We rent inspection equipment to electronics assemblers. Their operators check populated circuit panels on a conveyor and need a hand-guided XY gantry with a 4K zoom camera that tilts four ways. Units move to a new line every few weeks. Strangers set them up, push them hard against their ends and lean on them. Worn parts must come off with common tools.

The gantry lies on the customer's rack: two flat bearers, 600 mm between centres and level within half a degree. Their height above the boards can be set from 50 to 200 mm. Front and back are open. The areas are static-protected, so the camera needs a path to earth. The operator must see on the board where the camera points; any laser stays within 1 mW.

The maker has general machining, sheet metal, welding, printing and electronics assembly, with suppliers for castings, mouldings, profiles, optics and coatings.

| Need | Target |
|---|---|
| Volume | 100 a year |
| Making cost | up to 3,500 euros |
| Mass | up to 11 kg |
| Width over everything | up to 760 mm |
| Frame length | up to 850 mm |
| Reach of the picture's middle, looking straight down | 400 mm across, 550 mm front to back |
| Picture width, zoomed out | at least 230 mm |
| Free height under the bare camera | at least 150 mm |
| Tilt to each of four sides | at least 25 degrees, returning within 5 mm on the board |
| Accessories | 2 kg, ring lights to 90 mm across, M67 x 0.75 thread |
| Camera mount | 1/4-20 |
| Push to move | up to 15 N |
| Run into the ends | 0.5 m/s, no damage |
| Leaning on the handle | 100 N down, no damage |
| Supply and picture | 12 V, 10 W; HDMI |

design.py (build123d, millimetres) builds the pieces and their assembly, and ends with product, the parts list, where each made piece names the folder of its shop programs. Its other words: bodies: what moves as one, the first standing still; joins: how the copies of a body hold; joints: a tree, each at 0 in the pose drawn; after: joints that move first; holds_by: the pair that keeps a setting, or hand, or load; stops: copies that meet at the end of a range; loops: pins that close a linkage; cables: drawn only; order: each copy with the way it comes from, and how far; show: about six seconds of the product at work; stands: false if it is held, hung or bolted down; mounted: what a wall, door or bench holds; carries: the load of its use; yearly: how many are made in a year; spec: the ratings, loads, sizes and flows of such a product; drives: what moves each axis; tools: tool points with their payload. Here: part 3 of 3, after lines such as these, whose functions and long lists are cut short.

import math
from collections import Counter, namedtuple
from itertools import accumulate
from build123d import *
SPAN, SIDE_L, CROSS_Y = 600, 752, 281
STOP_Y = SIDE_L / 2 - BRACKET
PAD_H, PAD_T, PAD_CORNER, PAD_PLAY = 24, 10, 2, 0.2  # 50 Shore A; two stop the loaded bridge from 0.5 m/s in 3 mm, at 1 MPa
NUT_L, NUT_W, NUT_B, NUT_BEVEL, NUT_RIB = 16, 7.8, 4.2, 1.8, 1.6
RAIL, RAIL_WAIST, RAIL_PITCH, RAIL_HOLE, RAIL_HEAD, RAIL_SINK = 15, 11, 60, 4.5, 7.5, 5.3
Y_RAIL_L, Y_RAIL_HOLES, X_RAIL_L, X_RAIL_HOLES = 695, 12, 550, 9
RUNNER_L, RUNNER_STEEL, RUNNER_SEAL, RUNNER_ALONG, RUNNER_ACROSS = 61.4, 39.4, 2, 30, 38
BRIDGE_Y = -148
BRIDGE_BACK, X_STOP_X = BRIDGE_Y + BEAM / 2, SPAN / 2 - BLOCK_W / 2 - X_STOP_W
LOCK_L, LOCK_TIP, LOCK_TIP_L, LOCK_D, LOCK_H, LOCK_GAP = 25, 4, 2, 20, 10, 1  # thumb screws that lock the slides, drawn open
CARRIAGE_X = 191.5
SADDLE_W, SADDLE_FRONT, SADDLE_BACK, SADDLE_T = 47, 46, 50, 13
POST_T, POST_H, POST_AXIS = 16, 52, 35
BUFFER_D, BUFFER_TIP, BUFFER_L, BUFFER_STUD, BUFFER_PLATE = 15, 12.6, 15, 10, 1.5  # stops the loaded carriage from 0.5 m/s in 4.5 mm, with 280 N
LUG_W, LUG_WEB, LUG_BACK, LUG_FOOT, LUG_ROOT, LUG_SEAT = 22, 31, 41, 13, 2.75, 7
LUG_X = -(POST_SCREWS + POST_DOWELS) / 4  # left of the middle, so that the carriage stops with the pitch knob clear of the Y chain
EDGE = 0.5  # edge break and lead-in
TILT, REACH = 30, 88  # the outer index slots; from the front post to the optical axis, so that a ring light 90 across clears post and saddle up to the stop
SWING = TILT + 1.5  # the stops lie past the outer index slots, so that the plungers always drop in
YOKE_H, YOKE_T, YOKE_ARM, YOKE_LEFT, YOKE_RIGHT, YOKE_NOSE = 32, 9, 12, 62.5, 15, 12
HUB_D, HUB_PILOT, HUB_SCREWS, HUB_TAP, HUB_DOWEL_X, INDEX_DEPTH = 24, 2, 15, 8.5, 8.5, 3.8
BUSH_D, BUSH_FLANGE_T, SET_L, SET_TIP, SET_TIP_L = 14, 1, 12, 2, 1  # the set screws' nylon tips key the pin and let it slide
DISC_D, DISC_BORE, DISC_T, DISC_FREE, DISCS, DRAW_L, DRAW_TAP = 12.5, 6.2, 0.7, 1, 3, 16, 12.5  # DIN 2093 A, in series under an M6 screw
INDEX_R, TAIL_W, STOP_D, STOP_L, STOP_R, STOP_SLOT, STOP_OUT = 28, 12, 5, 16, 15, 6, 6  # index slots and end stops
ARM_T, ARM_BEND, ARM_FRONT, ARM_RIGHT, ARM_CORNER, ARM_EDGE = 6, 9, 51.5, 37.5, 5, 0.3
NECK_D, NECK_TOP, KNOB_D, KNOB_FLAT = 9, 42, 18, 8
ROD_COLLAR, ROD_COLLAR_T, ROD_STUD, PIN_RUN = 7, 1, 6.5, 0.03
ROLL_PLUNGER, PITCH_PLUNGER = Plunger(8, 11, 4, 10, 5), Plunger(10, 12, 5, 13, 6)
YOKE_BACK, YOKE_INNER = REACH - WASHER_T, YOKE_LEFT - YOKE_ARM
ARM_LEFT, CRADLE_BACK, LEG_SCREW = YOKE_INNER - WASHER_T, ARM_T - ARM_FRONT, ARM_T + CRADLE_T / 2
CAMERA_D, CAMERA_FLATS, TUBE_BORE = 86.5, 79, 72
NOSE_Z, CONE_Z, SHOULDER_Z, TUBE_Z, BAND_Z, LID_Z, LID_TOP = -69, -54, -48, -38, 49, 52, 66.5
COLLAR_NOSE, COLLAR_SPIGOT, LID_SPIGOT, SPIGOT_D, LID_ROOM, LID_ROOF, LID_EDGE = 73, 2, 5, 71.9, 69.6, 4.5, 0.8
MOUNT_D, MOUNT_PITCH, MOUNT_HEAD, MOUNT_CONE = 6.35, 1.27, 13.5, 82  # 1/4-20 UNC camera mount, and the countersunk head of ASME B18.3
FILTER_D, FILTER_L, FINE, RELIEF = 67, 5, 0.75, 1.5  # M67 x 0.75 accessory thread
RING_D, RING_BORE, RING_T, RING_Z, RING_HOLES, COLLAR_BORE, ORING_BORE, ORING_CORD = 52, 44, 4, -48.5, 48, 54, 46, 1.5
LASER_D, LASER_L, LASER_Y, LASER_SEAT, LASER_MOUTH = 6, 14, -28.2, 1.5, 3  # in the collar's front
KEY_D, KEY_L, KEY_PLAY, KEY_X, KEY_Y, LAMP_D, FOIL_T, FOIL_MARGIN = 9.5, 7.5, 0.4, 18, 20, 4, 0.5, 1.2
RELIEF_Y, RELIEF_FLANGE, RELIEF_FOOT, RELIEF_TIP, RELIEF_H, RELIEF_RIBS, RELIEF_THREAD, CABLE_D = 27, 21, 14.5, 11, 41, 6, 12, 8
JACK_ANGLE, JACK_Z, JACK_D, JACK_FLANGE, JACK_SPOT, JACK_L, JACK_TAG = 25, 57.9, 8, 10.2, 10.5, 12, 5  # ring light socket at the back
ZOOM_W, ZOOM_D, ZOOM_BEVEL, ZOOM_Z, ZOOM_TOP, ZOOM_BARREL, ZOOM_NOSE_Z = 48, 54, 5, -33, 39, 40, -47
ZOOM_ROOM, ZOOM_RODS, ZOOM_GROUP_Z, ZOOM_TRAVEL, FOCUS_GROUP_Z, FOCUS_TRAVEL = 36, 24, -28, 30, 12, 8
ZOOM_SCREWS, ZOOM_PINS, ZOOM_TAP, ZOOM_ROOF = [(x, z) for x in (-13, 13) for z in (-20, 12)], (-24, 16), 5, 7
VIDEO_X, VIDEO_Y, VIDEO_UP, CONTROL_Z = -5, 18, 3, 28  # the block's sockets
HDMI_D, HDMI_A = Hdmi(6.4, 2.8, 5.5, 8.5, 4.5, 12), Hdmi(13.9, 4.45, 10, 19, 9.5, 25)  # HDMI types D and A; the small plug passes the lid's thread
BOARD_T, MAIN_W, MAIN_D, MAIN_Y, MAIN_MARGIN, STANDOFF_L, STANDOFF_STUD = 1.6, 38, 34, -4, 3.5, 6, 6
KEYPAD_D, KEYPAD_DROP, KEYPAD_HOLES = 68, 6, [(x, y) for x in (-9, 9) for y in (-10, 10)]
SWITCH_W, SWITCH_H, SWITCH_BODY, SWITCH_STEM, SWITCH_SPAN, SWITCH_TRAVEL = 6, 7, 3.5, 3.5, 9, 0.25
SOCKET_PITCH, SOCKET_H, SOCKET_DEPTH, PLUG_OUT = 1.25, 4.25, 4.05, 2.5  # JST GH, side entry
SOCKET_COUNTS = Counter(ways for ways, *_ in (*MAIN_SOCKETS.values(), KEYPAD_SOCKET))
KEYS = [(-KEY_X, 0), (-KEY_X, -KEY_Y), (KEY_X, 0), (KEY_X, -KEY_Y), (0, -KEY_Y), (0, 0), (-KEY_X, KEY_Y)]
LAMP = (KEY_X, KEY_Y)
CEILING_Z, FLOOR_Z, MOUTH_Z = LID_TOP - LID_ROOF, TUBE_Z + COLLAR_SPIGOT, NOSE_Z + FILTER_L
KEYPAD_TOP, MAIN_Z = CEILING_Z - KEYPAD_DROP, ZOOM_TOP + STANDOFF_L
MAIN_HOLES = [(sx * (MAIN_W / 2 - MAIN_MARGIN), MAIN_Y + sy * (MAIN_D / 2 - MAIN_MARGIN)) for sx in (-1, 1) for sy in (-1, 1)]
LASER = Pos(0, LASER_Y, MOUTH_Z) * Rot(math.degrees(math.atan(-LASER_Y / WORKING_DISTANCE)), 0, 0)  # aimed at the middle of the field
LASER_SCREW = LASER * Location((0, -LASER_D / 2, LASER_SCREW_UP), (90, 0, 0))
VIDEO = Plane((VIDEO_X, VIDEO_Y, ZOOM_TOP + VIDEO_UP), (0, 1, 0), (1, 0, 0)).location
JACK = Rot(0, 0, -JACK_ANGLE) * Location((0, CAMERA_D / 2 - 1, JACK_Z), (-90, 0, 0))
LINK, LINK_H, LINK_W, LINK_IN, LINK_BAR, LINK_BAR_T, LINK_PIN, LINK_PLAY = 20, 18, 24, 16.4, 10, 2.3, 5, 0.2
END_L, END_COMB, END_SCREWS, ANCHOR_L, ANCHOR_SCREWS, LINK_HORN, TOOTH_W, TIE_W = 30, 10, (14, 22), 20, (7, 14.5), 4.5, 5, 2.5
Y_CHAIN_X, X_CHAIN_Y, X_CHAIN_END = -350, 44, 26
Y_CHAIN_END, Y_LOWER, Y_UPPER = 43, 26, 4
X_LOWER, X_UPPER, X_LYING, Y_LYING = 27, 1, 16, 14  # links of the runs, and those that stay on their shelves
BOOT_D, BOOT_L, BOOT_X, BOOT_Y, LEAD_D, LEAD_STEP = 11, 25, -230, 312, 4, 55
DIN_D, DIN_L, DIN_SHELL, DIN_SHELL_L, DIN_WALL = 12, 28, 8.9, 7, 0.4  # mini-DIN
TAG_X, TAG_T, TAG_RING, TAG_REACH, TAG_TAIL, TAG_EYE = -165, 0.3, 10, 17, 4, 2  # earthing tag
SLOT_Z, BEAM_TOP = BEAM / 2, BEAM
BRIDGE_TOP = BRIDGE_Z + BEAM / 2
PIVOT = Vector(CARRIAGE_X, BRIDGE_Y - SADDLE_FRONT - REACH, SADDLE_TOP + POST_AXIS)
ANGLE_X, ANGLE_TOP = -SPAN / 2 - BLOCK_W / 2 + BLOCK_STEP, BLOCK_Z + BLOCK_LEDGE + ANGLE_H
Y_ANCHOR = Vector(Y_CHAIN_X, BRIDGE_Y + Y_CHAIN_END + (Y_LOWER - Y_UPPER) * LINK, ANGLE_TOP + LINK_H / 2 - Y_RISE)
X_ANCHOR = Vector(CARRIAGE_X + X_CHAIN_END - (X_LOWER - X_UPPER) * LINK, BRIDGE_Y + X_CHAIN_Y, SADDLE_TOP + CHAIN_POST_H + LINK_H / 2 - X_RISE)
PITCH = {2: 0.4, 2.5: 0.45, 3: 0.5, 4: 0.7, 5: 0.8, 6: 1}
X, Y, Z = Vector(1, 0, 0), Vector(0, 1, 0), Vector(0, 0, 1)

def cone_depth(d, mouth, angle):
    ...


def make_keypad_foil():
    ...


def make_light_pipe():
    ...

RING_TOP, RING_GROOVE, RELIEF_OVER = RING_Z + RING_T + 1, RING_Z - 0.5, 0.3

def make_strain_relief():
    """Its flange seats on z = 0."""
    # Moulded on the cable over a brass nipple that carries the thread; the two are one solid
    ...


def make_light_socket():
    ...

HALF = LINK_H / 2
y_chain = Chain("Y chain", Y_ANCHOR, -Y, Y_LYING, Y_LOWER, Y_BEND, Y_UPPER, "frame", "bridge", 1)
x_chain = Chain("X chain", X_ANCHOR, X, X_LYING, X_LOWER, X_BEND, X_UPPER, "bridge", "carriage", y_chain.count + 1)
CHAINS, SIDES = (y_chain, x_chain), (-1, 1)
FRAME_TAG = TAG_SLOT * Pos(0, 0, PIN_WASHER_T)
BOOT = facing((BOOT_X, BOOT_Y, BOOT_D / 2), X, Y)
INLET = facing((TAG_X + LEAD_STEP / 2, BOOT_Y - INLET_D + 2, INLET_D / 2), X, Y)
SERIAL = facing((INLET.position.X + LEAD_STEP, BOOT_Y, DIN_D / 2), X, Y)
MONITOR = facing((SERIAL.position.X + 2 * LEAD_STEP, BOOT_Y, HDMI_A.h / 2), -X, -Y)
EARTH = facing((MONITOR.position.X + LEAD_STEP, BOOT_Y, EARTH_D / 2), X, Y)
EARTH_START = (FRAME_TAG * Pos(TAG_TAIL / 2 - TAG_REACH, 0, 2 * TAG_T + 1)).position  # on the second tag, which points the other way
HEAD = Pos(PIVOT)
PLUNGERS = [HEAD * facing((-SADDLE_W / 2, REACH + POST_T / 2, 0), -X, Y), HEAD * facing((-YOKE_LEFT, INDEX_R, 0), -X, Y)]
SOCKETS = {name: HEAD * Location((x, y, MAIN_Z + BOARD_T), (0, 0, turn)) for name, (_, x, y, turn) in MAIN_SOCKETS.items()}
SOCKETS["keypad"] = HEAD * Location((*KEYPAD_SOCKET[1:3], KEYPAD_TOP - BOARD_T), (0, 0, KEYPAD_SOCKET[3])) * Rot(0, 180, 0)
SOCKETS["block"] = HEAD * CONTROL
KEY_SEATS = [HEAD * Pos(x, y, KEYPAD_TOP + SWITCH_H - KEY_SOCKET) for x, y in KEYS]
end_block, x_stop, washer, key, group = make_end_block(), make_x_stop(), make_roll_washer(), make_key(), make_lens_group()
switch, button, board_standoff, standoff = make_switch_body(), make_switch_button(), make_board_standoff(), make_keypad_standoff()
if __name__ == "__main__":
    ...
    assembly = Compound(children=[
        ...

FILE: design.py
        *[HEAD * Pos(x, y, KEYPAD_TOP) * switch for x, y in KEYS],  # Switch
        *[HEAD * Pos(x, y, KEYPAD_TOP) * button for x, y in KEYS],  # Switch button
        *[place * key for place in KEY_SEATS[:4]],  # Yellow key
        KEY_SEATS[4] * key,  # Black key-1
        KEY_SEATS[5] * key,  # White key-1
        KEY_SEATS[6] * key,  # Orange key-1
        HEAD * Pos(*LAMP, LID_TOP + 2 * FOIL_T) * make_light_pipe(),  # Light pipe-1
        HEAD * Pos(0, 0, LID_TOP) * make_keypad_foil(),  # Keypad foil-1
        HEAD * Pos(0, RELIEF_Y, LID_TOP) * make_strain_relief(),  # Strain relief-1
        HEAD * JACK * make_light_socket(),  # Light socket-1
    ])


# ======================================================================== product
def copies(name, first, last=None):
    """Name-1 to Name-first, or Name-first to Name-last."""
    return [f"{name}-{k}" for k in (range(first, last + 1) if last else range(1, first + 1))]


def made(folder, material, finish, **more):
    return {"folder": folder, "material": material, "finish": finish, **more}


def bought(name, material, finish, grams, **more):
    return {"bought": name, "material": material, "finish": finish, "grams": grams, **more}


def thread(male, d, pitch, start, end):
    return {"male": male, "d": d, "pitch": pitch, "from": start, "to": end}


def put(what, way=None, travel=30, **more):
    what = [what] if isinstance(what, str) else what
    return {"put": what, **({"from": way, "travel": travel} if way is not None else {}), **more}


def aside(name, steps, way, travel):
    """A group that is built aside and then put in."""
    return [{"group": name, "steps": steps}, put("@" + name, way, travel)]


def out_of(place):
    return place.z_axis.direction


def lead(*stations):
    """Points on the camera, each with the way the lead runs there."""
    return [["camera", PIVOT + Vector(at), Vector(way).normalized()] for at, way in stations]


def at_plug(name, leaving, side=0):
    place = SOCKETS[name] * Pos(side * SOCKET_PITCH / 2, PLUG_OUT, SOCKET_H / 2)
    return place.position - PIVOT, place.y_axis.direction * (1 if leaving else -1)


def plunger_steps(axis, k):
    return [put([f"{axis} plunger-1", f"{axis} plunger pin-1"], -X, 20), put(f"Ball knob-{k}", -X, 10)]


def friction_steps(k, way):
    return [*[put(disc, way, 10) for disc in copies("Disc spring", DISCS * (k - 1) + 1, DISCS * k)], put(f"Friction screw-{k}", way, 20)]


def plunger_pieces(axis, size, grams):
    name = f"index plunger M{size.thread}x1, long neck, hardened pin {size.pin}, travel {size.pin}, rod end M4, stainless"
    seat = NECK_TOP + ROD_COLLAR_T
    return {f"{axis} plunger": bought(name, STAINLESS, "stainless steel", grams[0], threads=[thread(True, size.thread, 1, [0, 0, -1], [0, 0, -size.length])]),
            f"{axis} plunger pin": bought(name, "stainless steel 420", "stainless steel", grams[1],
                                          threads=[thread(True, 4, PITCH[4], [0, 0, seat], [0, 0, seat + ROD_STUD])])}

def tail(end, aside):
    """A lead from the boot to its plug, passing that far behind the boot's line."""
    start = (BOOT * Pos(0, 0, BOOT_L)).position
    past = [["frame", [x, BOOT_Y + aside, end.Z], X] for x in (INLET.position.X, SERIAL.position.X + DIN_L + DIN_SHELL_L) if aside]
    return {"d": LEAD_D, "finish": "black rubber", "through": [["frame", start, X], *past, ["frame", end, X]]}


def chain_steps(chain, k):
    screws = copies("Chain screw", 4 * k - 3, 4 * k)
    return [put(f"Chain anchor-{k}", Y), put(screws[:2], Z), put(f"Chain end-{k}", Z), put(screws[2:], Z), *[put(name, in_place="opened") for name in chain.copies]]


def scan(y, x):
    """Both slides so many pairs of links from where they stand, the chains rolling with them."""
    return {"move": {"Y": 2 * LINK * y, "X": -2 * LINK * x, **y_chain.rolled(y), **x_chain.rolled(x)}, "seconds": 0.11, "steady": True}


def indexed(axis, angle):
    """Pull the plunger, swing the camera, and let the plunger drop in."""
    return [{"move": {f"{axis} plunger": STROKES[axis]}, "seconds": 0.1}, {"move": {axis: angle}, "seconds": 0.35}, {"move": {f"{axis} plunger": 0}, "seconds": 0.1}]


PROFILE, PLATE, SHEET, STAINLESS, POM = "aluminium 6063-T6", "aluminium 6061-T6", "aluminium 5052-H32", "stainless steel 303", "acetal (POM)"
ALLOY = "alloy steel 42CrMo4"  # bar as supplied quenched and tempered
SILVER, BLACK = "satin anodised aluminium", "black anodised"
Y_GUIDE, X_GUIDE = (f"profile rail and carriage 15, flanged with plain holes, chromed, {length} long, 11.4 kN" for length in (Y_RAIL_L, X_RAIL_L))
E_CHAIN = "energy chain 24 x 18, pitch 20, radius 38, snap-open, with end links"
ZOOM = "4K zoom camera block 30:1 with stepper motors, focus 1 m to infinity, HDMI type D out, 12 V 4 W"
ACHROMAT, SWITCH = "achromatic doublet 50 mm, f 250 mm, coated 400-700 nm", "tactile switch 6 x 6 x 7, surface mount, 1.6 N"
BUFFER = "rubber buffer with stud 15 x 15, M4 x 10, 55 Shore A"
KEY_COPIES = [*copies("Yellow key", 4), "Black key-1", "White key-1", "Orange key-1"]
MAIN_SOCKET_COPIES = [*copies("Socket 4", 2), "Socket 5-1", "Socket 3-1", "Socket 2-1"]
Y_END, X_END = STOP_Y - PAD_T - RUNNER_L / 2, X_STOP_X - LUG_W / 2 - BUFFER_L
Y_RANGE, X_RANGE = [s * Y_END - BRIDGE_Y for s in SIDES], [s * X_END - LUG_X - CARRIAGE_X for s in SIDES]
STROKES = {"roll": ROLL_PLUNGER.pin, "pitch": PITCH_PLUNGER.pin}
RELIEF_TOP = PIVOT + Vector(0, RELIEF_Y, LID_TOP + RELIEF_H)
Y_COMB, Y_TOOTH = BRIDGE_Y + Y_CHAIN_END + END_L + END_COMB, Y_ANCHOR + Y * (ANCHOR_L + HALF)
CABLE_R, END_R, CORES = 25, 40, ((-1, "red plastic"), (1, "black plastic"))

product = {
    "name": "XY gantry inspection camera system",
    "yearly": 100,
    "pieces": {
        "Side beam": made("side_beam", PROFILE, SILVER),
        "Cross member": made("cross_member", PROFILE, SILVER),
        "Bridge beam": made("bridge_beam", PROFILE, SILVER),
        "End block": made("end_block", PLATE, SILVER),
        "X stop": made("x_stop", PLATE, BLACK),
        "Lock plate": made("lock_plate", PLATE, BLACK),
        "Stop pad": made("stop_pad", "rubber NBR", "light grey rubber"),
        "Y shelf": made("y_shelf", SHEET, BLACK),
        "X shelf": made("x_shelf", SHEET, BLACK),
        "Chain angle": made("chain_angle", SHEET, BLACK),
        "Saddle": made("saddle", PLATE, BLACK),
        "Buffer lug": made("buffer_lug", PLATE, BLACK),
        "Front post": made("front_post", PLATE, BLACK, threads=[thread(False, ROLL_PLUNGER.thread, 1, [-SADDLE_W / 2, 0, POST_AXIS], [-HUB_D / 2, 0, POST_AXIS])]),
        "Chain post": made("chain_post", PLATE, BLACK),
        "Yoke": made("yoke", PLATE, BLACK, threads=[thread(False, PITCH_PLUNGER.thread, 1, [-YOKE_LEFT, INDEX_R, 0], [-YOKE_INNER, INDEX_R, 0])]),
        "Roll hub": made("roll_hub", STAINLESS, "stainless steel"),
        "Thrust plate": made("thrust_plate", STAINLESS, "stainless steel"),
        "Roll washer": made("roll_washer", POM, "black plastic"),
        "Pitch washer": made("pitch_washer", POM, "black plastic"),
        "Pitch pin": made("pitch_pin", ALLOY, "blackened steel"),
        "Handle bracket": made("handle_bracket", SHEET, BLACK),
        "Handle": made("handle", "stainless steel 304", "satin stainless steel"),
        "Cradle": made("cradle", PLATE, BLACK),
        "Camera tube": made("camera_tube", PLATE, SILVER, threads=[thread(False, MOUNT_D, MOUNT_PITCH, [0, -CAMERA_D / 2, 0], [0, -TUBE_BORE / 2, 0])]),
        "Red band": made("red_band", PLATE, "red anodised"),
        "Lid": made("lid", PLATE, SILVER),
        "Lens collar": made("lens_collar", PLATE, BLACK,
                            threads=[thread(False, RING_D, FINE, [0, 0, RING_TOP], [0, 0, RING_GROOVE]),
                                     thread(False, FILTER_D, FINE, [0, 0, NOSE_Z], [0, 0, MOUTH_Z - RELIEF])]),
        "Lens ring": made("lens_ring", PLATE, BLACK, threads=[thread(True, RING_D, FINE, [0, 0, 0], [0, 0, RING_T])]),
        "Chassis": made("chassis", PLATE, "aluminium"),
        "Interface board": made("interface_board", "FR4", "green"),
        "Keypad board": made("keypad_board", "FR4", "green"),
        "Keypad foil": made("keypad_foil", "PET", "#d4d6de plastic"),
        "Yellow key": made("key", POM, "#f5e600 plastic"),
        "Black key": made("key", POM, "#303030 plastic"),
        "White key": made("key", POM, "#e8e8e8 plastic"),
        "Orange key": made("key", POM, "#f08c00 plastic"),
        "Light pipe": made("light_pipe", "acrylic", "#2030e0 plastic"),
        "Y rail": bought(Y_GUIDE, "bearing steel", "satin chrome", 1008),
        "Y runner": bought(Y_GUIDE, "bearing steel", "satin chrome", 150),
        "Y runner end": bought(Y_GUIDE, "POM", "#3c3c3c plastic", 10),
        "X rail": bought(X_GUIDE, "bearing steel", "satin chrome", 798),
        "X runner": bought(X_GUIDE, "bearing steel", "satin chrome", 150),
        "X runner end": bought(X_GUIDE, "POM", "#3c3c3c plastic", 10),
        "Angle bracket": bought("die-cast angle bracket 28 x 28 for profile 30, slot 8", "aluminium A380", "aluminium", 19),
        "Bracket cap": bought("cover cap for angle bracket 28 x 28", "PA6", "#2c2c2c plastic", 3),
        "End cap": bought("end cap for profile 30 x 30", "PA6", "#202020 plastic", 3),
        **{f"Hammer nut M{d}": bought(f"hammer nut for profile 30, slot 8, M{d}, steel", "mild steel", "zinc steel", grams,
                                      threads=[thread(False, d, PITCH[d], [0, 0, NUT_RIB], [0, 0, -NUT_B])]) for d, grams in ((4, 3.9), (6, 3.2))},
        "Chain anchor": bought(E_CHAIN, "pa66", "#242424 plastic", 4),
        "Chain link": bought(E_CHAIN, "pa66", "#242424 plastic", 3),
        "Chain end": bought(E_CHAIN, "pa66", "#242424 plastic", 5),
        "Cable tie": bought("cable tie 2.5 x 100, nylon, 80 N", "pa66", "black plastic", 0.3, flexible=True),
        "Cable boot": bought("heat-shrink break-out boot, 3 outlets, for cable 8", "TPU", "black rubber", 1),
        "Video plug": bought("HDMI plug type D, slim, moulded on 100 ohm screened pairs, 10.2 Gbit/s", "PVC", "black plastic", 1),
        "Monitor plug": bought("HDMI plug type A, moulded on 100 ohm screened pairs, 10.2 Gbit/s", "PVC", "black plastic", 8),
        "DC inlet": bought("in-line DC socket 5.5 x 2.1, 12 V 2 A", "PVC", "black plastic", 5),
        "Serial plug": bought("mini-DIN plug, 8 ways, 30 V 1 A", "PVC", "black plastic", 6),
        "Frame tag": bought("earthing tag M6, tinned brass", "brass", "tinned", 0.2),
        "Earth plug": bought("earth plug 4 mm with crocodile clip, on a 2 m lead", "PVC", "green plastic", 5),
        "Lock screw": bought("knurled thumb screw M6 x 25, head 20 x 10, brass tip, stainless", STAINLESS, "stainless steel", 30,
                             threads=[thread(True, 6, PITCH[6], [0, 0, 0], [0, 0, LOCK_TIP_L - LOCK_L])]),
        **{name: bought("large or penny washer ISO7093 M6, 18 x 1.6, zinc steel", "mild steel", "zinc steel", 2.79) for name in ("Tag washer", "Pin washer")},
        "Buffer": bought(BUFFER, "rubber", "black rubber", 2.43),
        "Buffer stud": bought(BUFFER, "zinc steel", "zinc steel", 2.5, threads=[thread(True, 4, PITCH[4], [0, 0, 0], [0, 0, -BUFFER_STUD])]),
        "Disc spring": bought("disc spring DIN 2093 A, 12.5 x 6.2 x 0.7, 660 N", "spring steel 51CrV4", "phosphated, dark grey", 0.51, flexible=True),
        "Pitch bush": bought("flanged plain bush 12 x 14 x 7, flange 20, plastic", "filled pa6 with solid lubricant", "dark grey plastic", 0.65),
        "Pin set screw": bought("set screw with nylon tip M4 x 12, socket 2", "steel, 45H", "zinc steel", 0.8,
                                threads=[thread(True, 4, PITCH[4], [0, 0, 0], [0, 0, SET_TIP_L - SET_L])]),
        **plunger_pieces("Roll", ROLL_PLUNGER, (21, 7)), **plunger_pieces("Pitch", PITCH_PLUNGER, (24, 10)),
        "Ball knob": bought("ball knob 18 mm with brass insert, M4, black", "phenolic plastic", "polished black plastic", 4,
                            threads=[thread(False, 4, PITCH[4], [0, 0, 0], [0, 0, ROD_STUD + 1.5])]),
        "Camera screw": bought("countersunk socket screw 1/4-20 UNC x 5/8, 82 degrees", "steel", "blackened steel", 4.5,
                               threads=[thread(True, MOUNT_D, MOUNT_PITCH, [0, 0, -cone_depth(MOUNT_D, MOUNT_HEAD, MOUNT_CONE)], [0, 0, -16])]),
        "Lens flint": bought(ACHROMAT, "glass", "clear glass", 30.69),
        "Lens crown": bought(ACHROMAT, "glass", "clear glass", 24.77),
        "Laser": bought("laser diode module 6 x 14, 650 nm, 1 mW, 3.3 V 25 mA, boresighted to 0.25 degrees", "brass", "brass", 2),
        "Zoom block": bought(ZOOM, "PC", "black plastic", 245,
                             threads=[thread(False, 2.5, PITCH[2.5], [x, ZOOM_D / 2, z], [x, ZOOM_D / 2 - ZOOM_TAP, z]) for x, z in ZOOM_SCREWS]
                             + [thread(False, 2.5, PITCH[2.5], [x, y, ZOOM_TOP], [x, y, ZOOM_TOP - STANDOFF_STUD - EDGE]) for x, y in MAIN_HOLES]),
        "Lens group": bought(ZOOM, "PC", "dark grey plastic", 7),
        "Front lens": bought(ZOOM, "glass", "clear glass", 16),
        "Strain relief": bought("ribbed cable strain relief M12 x 1.5, for cable 8", "TPU", "black rubber", 4,
                                threads=[thread(True, RELIEF_THREAD, 1.5, [0, 0, 0], [0, 0, -LID_ROOF])]),
        "Light socket": bought("screw-in DC socket 3.5 x 1.35, M8 x 0.75, 12 V 1 A", "pa6, glass-filled", "black plastic", 1,
                               threads=[thread(True, JACK_D, FINE, [0, 0, 0], [0, 0, -JACK_L])]),
        "Switch": bought(SWITCH, "pa6", "black plastic", 0.25),
        "Switch button": bought(SWITCH, "pom", "grey plastic", 0.058),
        **{f"Socket {n}": bought(f"JST GH board socket, {n} ways, side entry, 50 V 1 A", "pa6", "white plastic", 0.2) for n in SOCKET_COUNTS},
        **{f"Plug {n}": bought(f"JST GH latching plug, {n} ways, 50 V 1 A", "PBT", "white plastic", 0.1) for n in SOCKET_COUNTS},
        "Keypad standoff": bought("male-female hexagon standoff M2 x 6 + 3, 4 across flats, brass", "brass", "brass", 0.68,
                                  threads=[thread(True, 2, PITCH[2], [0, 0, -0.6], [0, 0, -3]), thread(False, 2, PITCH[2], [0, 0, KEYPAD_DROP], [0, 0, KEYPAD_DROP - 3.5])]),
        "Board standoff": bought("male-female hexagon standoff M2.5 x 6 + 6, 5 across flats, brass", "brass", "brass", 1.15,
                                 threads=[thread(True, 2.5, PITCH[2.5], [0, 0, -1.5 * PITCH[2.5]], [0, 0, -STANDOFF_STUD]),
                                          thread(False, 2.5, PITCH[2.5], [0, 0, STANDOFF_L], [0, 0, STANDOFF_L - 4.5])]),
        "Laser screw": {"bought": "ISO4026 M5x4", "finish": "brass"},
        **{name: {"bought": size, "finish": "zinc steel"} for size, names in {
            "ISO4762 M4x16": ["Rail screw"], "ISO4762 M4x12": ["Runner screw"], "ISO7380 M6x10": ["Bracket screw", "Tag screw"], "ISO10642 M6x12": ["Beam screw"],
            "ISO4026 M5x6": ["Beam set screw"], "ISO7380 M6x16": ["Friction screw"]}.items() for name in names},
        **{name: {"bought": size} for size, names in {
            "ISO4762 M4x12": ["Angle screw", "Handle screw"], "ISO4762 M5x16": ["Post screw"], "ISO4762 M5x30": ["Lug screw"],
            "ISO4762 M2.5x6": ["Block screw"], "ISO4762 M2.5x12": ["Case screw"], "ISO7380 M4x8": ["Shelf screw"],
            "ISO10642 M3x6": ["Chain screw"], "ISO10642 M4x14": ["Hub screw", "Chassis screw"], "ISO10642 M4x20": ["Stop screw"], "CLINCH M3": ["Clinch nut"],
            "ISO7045 M2.5x5": ["Board screw"], "ISO7045 M2x4": ["Keypad screw"], "ORING 46x1.5": ["O-ring"],
            "ISO2338 3x8": ["Peg"], "ISO2338 4x10": ["Dowel"], "ISO2338 4x28": ["Long dowel"], "ISO2338 5x16": ["Stop pin"]}.items() for name in names},
    },
    "bodies": {
        "frame": copies("Side beam", 2),
        "bridge": ["Bridge beam-1", "X rail-1", "X shelf-1", "Chain angle-1", "Chain anchor-2", *x_chain.copies[:X_LYING],
                   *copies("Y runner", 2), *copies("Y runner end", 4), *copies("End block", 2),
                   *copies("Beam screw", 2), *copies("Beam set screw", 2), *copies("X stop", 2), *copies("Stop screw", 2),
                   *copies("Runner screw", 8), *copies("Rail screw", 25, 33),
                   *copies("Hammer nut M4", 25, 33), *copies("Hammer nut M4", 37, 41), *copies("Hammer nut M6", 9, 10),
                   *copies("Shelf screw", 4, 6), *copies("Angle screw", 4), "Lock plate-1", "Lock screw-1", *copies("Chain screw", 3, 6),
                   *copies("Clinch nut", 3, 4), "Cable tie-3"],
        "carriage": ["Saddle-1", "X runner-1", "Front post-1", "Chain post-1", "Stop pin-1", "Roll plunger-1", "Buffer lug-1", "Lug screw-1", "Long dowel-2", "Lock screw-2",
                     *copies("X runner end", 2), *copies("Buffer", 2), *copies("Buffer stud", 2),
                     *copies("Runner screw", 9, 12), *copies("Post screw", 3), *copies("Dowel", 3), *copies("Chain screw", 7, 8)],
        "yoke": ["Yoke-1", "Roll hub-1", "Long dowel-1", "Thrust plate-1", "Stop pin-2", "Pitch pin-1", "Pitch washer-1", "Pin washer-1", "Pitch plunger-1",
                 *copies("Roll washer", 2), *copies("Hub screw", 2), *copies("Pin set screw", 2), *copies("Disc spring", 2 * DISCS), *copies("Friction screw", 2)],
        "camera": ["Handle bracket-1", "Pitch bush-1", "Handle-1", "Cradle-1", "Camera screw-1", "Camera tube-1", "Red band-1",
                   "Lid-1", "Lens collar-1", "Lens flint-1", "Lens crown-1", "O-ring-1", "Lens ring-1",
                   "Laser-1", "Laser screw-1", "Chassis-1", "Zoom block-1", "Front lens-1", "Interface board-1", "Video plug-1", "Plug 4-3",
                   "Keypad board-1", "Light pipe-1", "Keypad foil-1", "Strain relief-1", "Light socket-1",
                   *copies("Handle screw", 2), *copies("Case screw", 8), *copies("Block screw", 4), *copies("Peg", 4),
                   *copies("Chassis screw", 2), *copies("Board standoff", 4), *copies("Board screw", 4),
                   *copies("Keypad standoff", 4), *copies("Keypad screw", 4), *copies("Switch", 7),
                   *[name for kind in ("Socket", "Plug") for n, count in SOCKET_COUNTS.items() for name in copies(f"{kind} {n}", count)]],
        "roll plunger": ["Roll plunger pin-1", "Ball knob-1"],
        "pitch plunger": ["Pitch plunger pin-1", "Ball knob-2"],
        "zoom group": ["Lens group-1"],
        "focus group": ["Lens group-2"],
        **{f"key {k}": [f"Switch button-{k}", name] for k, name in enumerate(KEY_COPIES, 1)},
        **{body: [name] for chain in CHAINS for body, name in zip(chain.bodies[chain.lying:], chain.copies[chain.lying:])},
        **{chain.bodies[-1]: [f"Chain end-{k}", f"Cable tie-{2 * k}"] for k, chain in enumerate(CHAINS, 1)},
    },
    "joins": [
        *[[f"Bracket cap-{k}", f"Angle bracket-{k}", "snap"] for k in range(1, 7)],
        *[[f"End cap-{k}", f"Side beam-{(k + 1) // 2}", "press"] for k in range(1, 5)],
        *[[pad, on, "glue"] for pad, on in zip(copies("Stop pad", 4), copies("Angle bracket", 4))],
        *[[end, runner, "press"]  # sold screwed on, and located by the ball return tubes
          for end, runner in zip(copies("Y runner end", 4) + copies("X runner end", 2), ["Y runner-1"] * 2 + ["Y runner-2"] * 2 + ["X runner-1"] * 2)],
        *[[dowel, "Saddle-1", "press"] for dowel in [*copies("Dowel", 3), "Long dowel-2"]],
        *[[peg, on, "press"] for peg, on in zip(copies("Peg", 4), ["Cradle-1"] * 2 + ["Chassis-1"] * 2)],
        ["Long dowel-1", "Yoke-1", "press"], ["Stop pin-1", "Front post-1", "press"], ["Stop pin-2", "Yoke-1", "press"], ["Pitch bush-1", "Handle bracket-1", "press"],
        *[[nut, on, "press"] for nut, on in zip(copies("Clinch nut", 4), ["Y shelf-1"] * 2 + ["X shelf-1"] * 2)],
        *[[switch, "Keypad board-1", "solder"] for switch in [*copies("Switch", 7), "Socket 5-2"]],
        *[[socket, "Interface board-1", "solder"] for socket in MAIN_SOCKET_COPIES],
        *[[f"Plug {n}-{k}", f"Socket {n}-{k}", "press"] for n, count in SOCKET_COUNTS.items() for k in range(1, count + 1)],  # the plugs latch
        ["Plug 4-3", "Zoom block-1", "press"], ["Video plug-1", "Zoom block-1", "press"],
        *[[name, f"Switch button-{k}", "rests"] for k, name in enumerate(KEY_COPIES, 1)],
        ["Front lens-1", "Zoom block-1", "glue"],  # sold fitted in the block
        ["Light pipe-1", "Lid-1", "glue"], ["Keypad foil-1", "Lid-1", "glue"],
        *[[tie, on, "tie"] for tie, on in zip(copies("Cable tie", 4), ("Chain anchor-1", "Chain end-1", "Chain anchor-2", "Chain end-2"))],
    ],
    # The slides have no brake: on a frame level within half a degree, seal and chain drag hold them.
    # The two lock screws, drawn open, hold them when the gantry is carried.
    # The plungers find the index angles. Friction holds the camera still there, takes the load off their pins, and holds any angle between.
    "joints": [
        {"name": "Y", "type": "slide", "on": "frame", "moves": "bridge", "at": [SPAN / 2, BRIDGE_Y, BEAM_TOP + RAIL / 2],
         "axis": Y, "range": Y_RANGE},
        {"name": "X", "type": "slide", "on": "bridge", "moves": "carriage", "at": [CARRIAGE_X, BRIDGE_Y, BRIDGE_TOP + RAIL / 2],
         "axis": X, "range": X_RANGE},
        {"name": "roll", "type": "hinge", "on": "carriage", "moves": "yoke", "at": PIVOT + Y * (REACH + POST_T / 2), "axis": Y, "range": [-SWING, SWING],
         "after": {"roll plunger": STROKES["roll"]}, "holds_by": ["Roll plunger pin-1", "Roll hub-1"]},
        {"name": "pitch", "type": "hinge", "on": "yoke", "moves": "camera", "at": PIVOT - X * (ARM_LEFT - ARM_T / 2), "axis": X, "range": [-SWING, SWING],
         "after": {"pitch plunger": STROKES["pitch"]}, "holds_by": ["Pitch plunger pin-1", "Handle bracket-1"]},
        *[{"name": f"{axis} plunger", "type": "slide", "on": on, "moves": f"{axis} plunger", "at": place.position, "axis": -X, "range": [0, STROKES[axis]]}
          for axis, on, place in zip(("roll", "pitch"), ("carriage", "yoke"), PLUNGERS)],
        {"name": "zoom", "type": "slide", "on": "camera", "moves": "zoom group", "at": PIVOT + Z * ZOOM_GROUP_Z, "axis": Z, "range": [0, ZOOM_TRAVEL]},
        {"name": "focus", "type": "slide", "on": "camera", "moves": "focus group", "at": PIVOT + Z * FOCUS_GROUP_Z, "axis": Z, "range": [0, FOCUS_TRAVEL]},
        *[{"name": f"key {k}", "type": "slide", "on": "camera", "moves": f"key {k}", "at": place.position, "axis": -Z, "range": [0, SWITCH_TRAVEL]}
          for k, place in enumerate(KEY_SEATS, 1)],
        *y_chain.joints(), *x_chain.joints(),
    ],
    "loops": y_chain.loops() + x_chain.loops(),
    "stops": [
        {"joint": "Y", "at": Y_RANGE[0], "between": ["Y runner end-4", "Stop pad-3"]},
        {"joint": "Y", "at": Y_RANGE[1], "between": ["Y runner end-3", "Stop pad-4"]},
        *[{"joint": "X", "at": at, "between": [f"Buffer-{k}", f"X stop-{k}"]} for k, at in enumerate(X_RANGE, 1)],
        *[{"joint": axis, "at": s * SWING, "between": pair}
          for axis, pair in (("roll", ["Yoke-1", "Stop pin-1"]), ("pitch", ["Handle bracket-1", "Stop pin-2"])) for s in SIDES],
    ],
    # The slides and the tilt unit are moved by hand. The only motors are the camera block's two steppers, on self-locking lead screws.
    "drives": [{"joint": joint, "by": ["Zoom block-1", group], "rated": 1, "peak": 2, "speed": 12}
               for joint, group in (("zoom", "Lens group-1"), ("focus", "Lens group-2"))],
    "tools": [{"on": "Lens collar-1", "at": PIVOT + Z * NOSE_Z, "payload_kg": 2}],  # an allowance on top of the camera, for lenses and a ring light up to 90 across
    # 12 V, 0.8 A at most: outside adapter > DC inlet > compound cable > J1 > 1 A fuse and reverse diode on the interface board.
    #   Zoom block, 0.35 A with both steppers, their drivers and home sensors: supply and serial line from J2.
    #   Its video signal goes from the video plug to the monitor plug on one unbroken High Speed HDMI lead inside the compound cable.
    #   Ring light socket, 0.35 A: J5, behind its own resettable fuse.
    # 3.3 V, 50 mA: regulator on the interface board. Keypad board (controller, seven keys, lamp): J3. Laser, 25 mA: J4, switched by a MOSFET.
    #   The laser's plug has three ways, the middle one empty, so that it cannot enter the ring light's two-way 12 V socket.
    # The serial line has 3.3 V levels, and ends in the console's plug. Nothing outside the block is driven, so there is no brake, encoder or stop button.
    # Against static, the cable's screen joins the strain relief's nipple in the lid to a tag on the frame; the bridge is earthed only through its runners.
    # A second tag under the same screw takes the lead to the area's earthing point.
    # The three leads beyond the boot are 1 m long, and the earth lead 2 m; they are drawn short
    "cables": [
        {"d": CABLE_D, "finish": "black rubber", "through": [
            ["camera", PIVOT + Vector(0, RELIEF_Y, CEILING_Z), Z], ["camera", RELIEF_TOP, Z], ["camera", RELIEF_TOP + Z * 25, Z],
            ["camera", RELIEF_TOP + Vector(-16, 30, 58), Vector(-0.47, 0.88, 0)],  # the arch has slack for both tilts at once
            ["carriage", x_chain.end.position + Vector(-92, -22, 70), Vector(-0.2, 0.45, -0.9)],
            *x_chain.cable(),
            ["bridge", X_ANCHOR + Vector(-58, 29, -12), Vector(0, 1, -0.35)], ["bridge", [Y_CHAIN_X - 6, Y_COMB + 20, ANGLE_TOP + HALF - 2 * CABLE_R], Y],
            ["bridge", [Y_CHAIN_X - 3, Y_COMB + 20 + CABLE_R, ANGLE_TOP + HALF - CABLE_R], Z], ["bridge", [Y_CHAIN_X, Y_COMB + 20, ANGLE_TOP + HALF], -Y],
            *y_chain.cable(),
            ["frame", Y_TOOTH + Vector(END_R, END_R, -4), X], ["frame", [Y_TOOTH.X + 2 * END_R, Y_TOOTH.Y, BOOT_D / 2], -Y],
            ["frame", BOOT.position, X], ["frame", (BOOT * Pos(0, 0, BOOT_L)).position, X]]},
        tail(INLET.position, 0), tail(SERIAL.position, 0), tail((MONITOR * Pos(0, 0, HDMI_A.l)).position, DIN_D - 2),
        {"d": 2, "finish": "green plastic", "through": [["frame", (BOOT * Pos(0, 2, BOOT_L)).position, X],
                                                        ["frame", (FRAME_TAG * Pos(TAG_REACH - TAG_TAIL / 2, 0, TAG_T + 1)).position, X]]},
        {"d": 2, "finish": "green plastic", "through": [["frame", EARTH_START, X],
                                                        ["frame", [MONITOR.position.X + LEAD_STEP / 4, EARTH_START.Y, EARTH_START.Z], X],
                                                        ["frame", EARTH.position, X]]},
        {"d": 2.5, "finish": "grey plastic", "through": lead(((-1.5, RELIEF_Y - 1.5, CEILING_Z), -Z), at_plug("J1", False))},
        {"d": 2.5, "finish": "blue plastic", "through": lead(((0, RELIEF_Y + 2, CEILING_Z), -Z), ((-1, VIDEO_Y + 14, ZOOM_TOP + VIDEO_UP + 8), -Z),
                                                            ((VIDEO_X + HDMI_D.l, VIDEO_Y + 15, ZOOM_TOP + VIDEO_UP), X),
                                                            ((VIDEO_X + HDMI_D.l + 7.5, VIDEO_Y + 7.5, ZOOM_TOP + VIDEO_UP), -Y),
                                                            ((VIDEO * Pos(0, 0, HDMI_D.l)).position, -X))},
        {"d": 2, "finish": "grey plastic", "through": lead(at_plug("J2", True), ((33, -2, 38), -Z), at_plug("block", False))},
        {"d": 2, "finish": "grey plastic", "through": lead(at_plug("J3", True), ((-30, 2, 50.5), (0, 1, 0.25)), at_plug("keypad", False))},
        *[{"d": 1, "finish": colour, "through": lead(at_plug("J4", True, -2 * s), ((0.6 * s, -31, 41), -Z), ((0.6 * s, -31, FLOOR_Z + 3), -Z),
                                                     ((LASER * Pos(0.6 * s, 0, LASER_SEAT + LASER_L)).position, -out_of(LASER)))} for s, colour in CORES],
        *[{"d": 1, "finish": colour, "through": lead(at_plug("J5", True, s), ((JACK * Pos(0, 1.3 + 1.3 * s, s - JACK_L - JACK_TAG + 0.5)).position, Z))}
          for s, colour in CORES],
    ],
    # Medium threadlocker goes on the camera screw, the hub, post, chassis and handle screws, all set screws and the plungers' threads; the lens ring is locked with varnish.
    # The friction screws are turned in until their axes slip at 2 N m, and locked the same way; their washers run dry.
    # The beam's and the laser's set screws take 0.3 N m only, and the pin's, with their nylon tips, 0.2 N m.
    # The compound cable is threaded through the foil and the lid from its camera end, and its plugs go in from above, just before the lid is shut.
    # The lid's screws lie under the foil, which is renewed after opening. The cable comes out of the snap-open chains with all its plugs on.
    # The leads inside the camera are cut 100 longer for opening, and stow beside the block; their loops are left out
    "order": [
        put("Side beam-1"),
        put([*copies("Hammer nut M4", 12), *copies("Hammer nut M4", 34, 36), *copies("Hammer nut M6", 2), "Hammer nut M6-5"], Y, SIDE_L),
        *aside("cross member", [put("Cross member-1"), put([*copies("Hammer nut M6", 7, 8), "Hammer nut M6-11"], X, SPAN)], Z, 40),
        *aside("right beam", [put("Side beam-2"), put([*copies("Hammer nut M4", 13, 24), *copies("Hammer nut M6", 3, 4), "Hammer nut M6-6"], Y, SIDE_L)], X, 30),
        put(copies("Angle bracket", 5, 6), Z, 40), put("Bracket screw-5", X), put("Bracket screw-6", -X), put(copies("Bracket screw", 7, 8), -Y),
        put("Bracket cap-5", X - Y), put("Bracket cap-6", -X - Y),
        put(["Y rail-1", "Y runner-1", *copies("Y runner end", 2)], Z), put(["Y rail-2", "Y runner-2", *copies("Y runner end", 3, 4)], Z),
        put([name for name in copies("Rail screw", 24) if name not in ("Rail screw-4", "Rail screw-16")], Z),
        put(["Rail screw-4", "Rail screw-16"], Z, aside={name: Y * RAIL_PITCH for name in copies("Y runner", 2) + copies("Y runner end", 4)}),
        put(["Stop pad-1", "Stop pad-3"], -Y, 15), put(["Stop pad-2", "Stop pad-4"], Y, 15), put(copies("Angle bracket", 4), Z), put(copies("Bracket screw", 4), Z),
        put(["Bracket cap-1", "Bracket cap-3"], Z - Y), put(["Bracket cap-2", "Bracket cap-4"], Z + Y),
        put(["End cap-1", "End cap-3"], -Y), put(["End cap-2", "End cap-4"], Y),
        *aside("Y shelf", [put("Y shelf-1"), put(copies("Clinch nut", 2), -Z, 10)], -X, 30), put(copies("Shelf screw", 3), -X),
        *aside("bridge", [
            put("Bridge beam-1"), put([*copies("Hammer nut M4", 25, 33), *copies("Hammer nut M4", 37, 41), *copies("Hammer nut M6", 9, 10)], X, SPAN),
            put("End block-1", -X), put("End block-2", X), put(copies("Beam screw", 2), -Z), put("Beam set screw-1", Y), put("Beam set screw-2", -Y),
            put(["X rail-1", "X runner-1", *copies("X runner end", 2)], Z), put([*copies("Rail screw", 25, 31), "Rail screw-33"], Z),
            put("Rail screw-32", Z, aside={name: X * -RAIL_PITCH for name in ["X runner-1", *copies("X runner end", 2)]}),
            put(copies("X stop", 2), Y), put(copies("Stop screw", 2), Y),
            *aside("X shelf", [put("X shelf-1"), put(copies("Clinch nut", 3, 4), -Z, 10)], Y, 30), put(copies("Shelf screw", 4, 6), Y),
            put("Chain angle-1", -X), put(copies("Angle screw", 2), -X)], Z, 60),
        put(copies("Runner screw", 8), -Z, 50),
        put("Lock plate-1", X), put(copies("Angle screw", 3, 4), X), put("Lock screw-1", X),
        *aside("carriage", [
            put("Front post-1"), put("Stop pin-1", -Y),
            *aside("yoke", [put("Yoke-1"), put("Long dowel-1", Y), put("Stop pin-2", -X), put("Roll hub-1", Y), put(copies("Hub screw", 2), -Y),
                            put("Roll washer-1", Y)], -Y, 30),
            *aside("thrust plate", [put("Thrust plate-1"), put("Roll washer-2", -Y, 10)], Y, 10), *friction_steps(1, Y), *plunger_steps("Roll", 1),
            *aside("saddle", [put("Saddle-1"), put([*copies("Dowel", 3), "Long dowel-2"], Z), put("Chain post-1", Z), put("Post screw-3", -Z)], -Z, 30),
            put(copies("Post screw", 2), -Z), put("Lock screw-2", Z)], Z, 60),
        put(copies("Runner screw", 9, 12), -Z, 50),
        *aside("lug", [put("Buffer lug-1"), put(["Buffer-1", "Buffer stud-1"], -X, 15), put(["Buffer-2", "Buffer stud-2"], X, 15)], -Z, 50), put("Lug screw-1", -Z, 50),
        *aside("head", [
            put("Lens collar-1"), put(["Lens flint-1", "Lens crown-1"], Z), put("O-ring-1", Z), put("Lens ring-1", Z),
            put("Laser-1", out_of(LASER)), put("Laser screw-1", out_of(LASER_SCREW)), put("Camera tube-1", Z), put(copies("Case screw", 4), -Z),
            *aside("optics", [
                put("Chassis-1"), put(copies("Peg", 3, 4), -Y, 10),
                put(["Zoom block-1", "Front lens-1", *copies("Lens group", 2)], -Y, 10), put(copies("Block screw", 4), Y), put(copies("Board standoff", 4), Z, 10),
                *aside("interface board", [put("Interface board-1"), put(MAIN_SOCKET_COPIES, Z)], Z, 10),
                put(copies("Board screw", 4), Z), put(copies("Plug 4", 2, 3), X, 6)], Z, 100),
            put(copies("Chassis screw", 2), Y), put("Plug 3-1", -Y, 6), put("Red band-1", Z),
            {"group": "lid", "steps": [
                put("Lid-1"), put("Strain relief-1", Z), put("Light socket-1", out_of(JACK)), put("Light pipe-1", Z), put(copies("Keypad standoff", 4), -Z),
                *aside("keypad", [put("Keypad board-1"), *[put([f"Switch-{k}", f"Switch button-{k}"], Z) for k in range(1, 8)],
                                  put("Socket 5-2", -Z), put("Plug 5-2", -X, 6), put(KEY_COPIES, Z)], -Z, 30),
                put(copies("Keypad screw", 4), -Z)]},
            put("Video plug-1", X, 7), put(["Plug 4-1", "Plug 2-1"], Y, 6), put("Plug 5-1", -X, 6),
            put("@lid", Z), put(copies("Case screw", 5, 8), Z), put("Keypad foil-1", Z, 50),
            *aside("bracket", [put("Handle bracket-1"), put("Pitch bush-1", X, 10), put("Pitch pin-1", X),
                               *aside("cradle", [put("Cradle-1"), put(copies("Peg", 2), -Y, 10)], Y, 10)], -Y, 90),
            put("Camera screw-1", -Y, 20), put("Handle-1", -Y, 20), put(copies("Handle screw", 2), -Z), put("Pitch washer-1", -X, 15)], X, 90),
        put("Pin washer-1", -X, 10), *friction_steps(2, -X), put(copies("Pin set screw", 2), Z), *plunger_steps("Pitch", 2),
        put("Tag washer-1", Y, 10), put("Frame tag-1", Y, 10), put("Frame tag-2", Y, 10), put("Tag screw-1", Y, 15),
        put(["Cable boot-1", "DC inlet-1", "Serial plug-1", "Monitor plug-1", "Earth plug-1"], Z),
        *chain_steps(y_chain, 1), *chain_steps(x_chain, 2),
        put(copies("Cable tie", 4), in_place="tied"),
    ],
    "show": [
        {"light": True, "seconds": 0.2},
        *[scan(0, x) for x in range(1, 10)], *[scan(y, 9) for y in range(1, 6)],
        {"move": {"key 3": SWITCH_TRAVEL}, "seconds": 0.1}, {"move": {"zoom": ZOOM_TRAVEL, "focus": FOCUS_TRAVEL}, "seconds": 0.5},
        {"move": {"key 3": 0}, "seconds": 0.1},
        *[scan(5 + k, 9 - k) for k in range(1, 6)],
        *indexed("pitch", -TILT), *indexed("pitch", 0), *indexed("roll", TILT), *indexed("roll", 0),
        *[scan(10 - k, max(4 - k, 0)) for k in range(1, 11)], {"move": {"zoom": 0, "focus": 0}, "seconds": 0.3},
    ],
    "carries": [{"on": ["Handle-1"], "newtons": 20}],
    "stands": False,
    "mounted": copies("Side beam", 2),
    "spec": {"grams": 8400,
             "volts": 12, "watts": 10, "mates": [["Camera tube-1", "1/4-20"], ["Lens collar-1", "M67x0.75"]],
             "loads": [{"on": "Handle-1", "newtons": 100, "way": -Z}]},  # an operator who leans on the handle
}
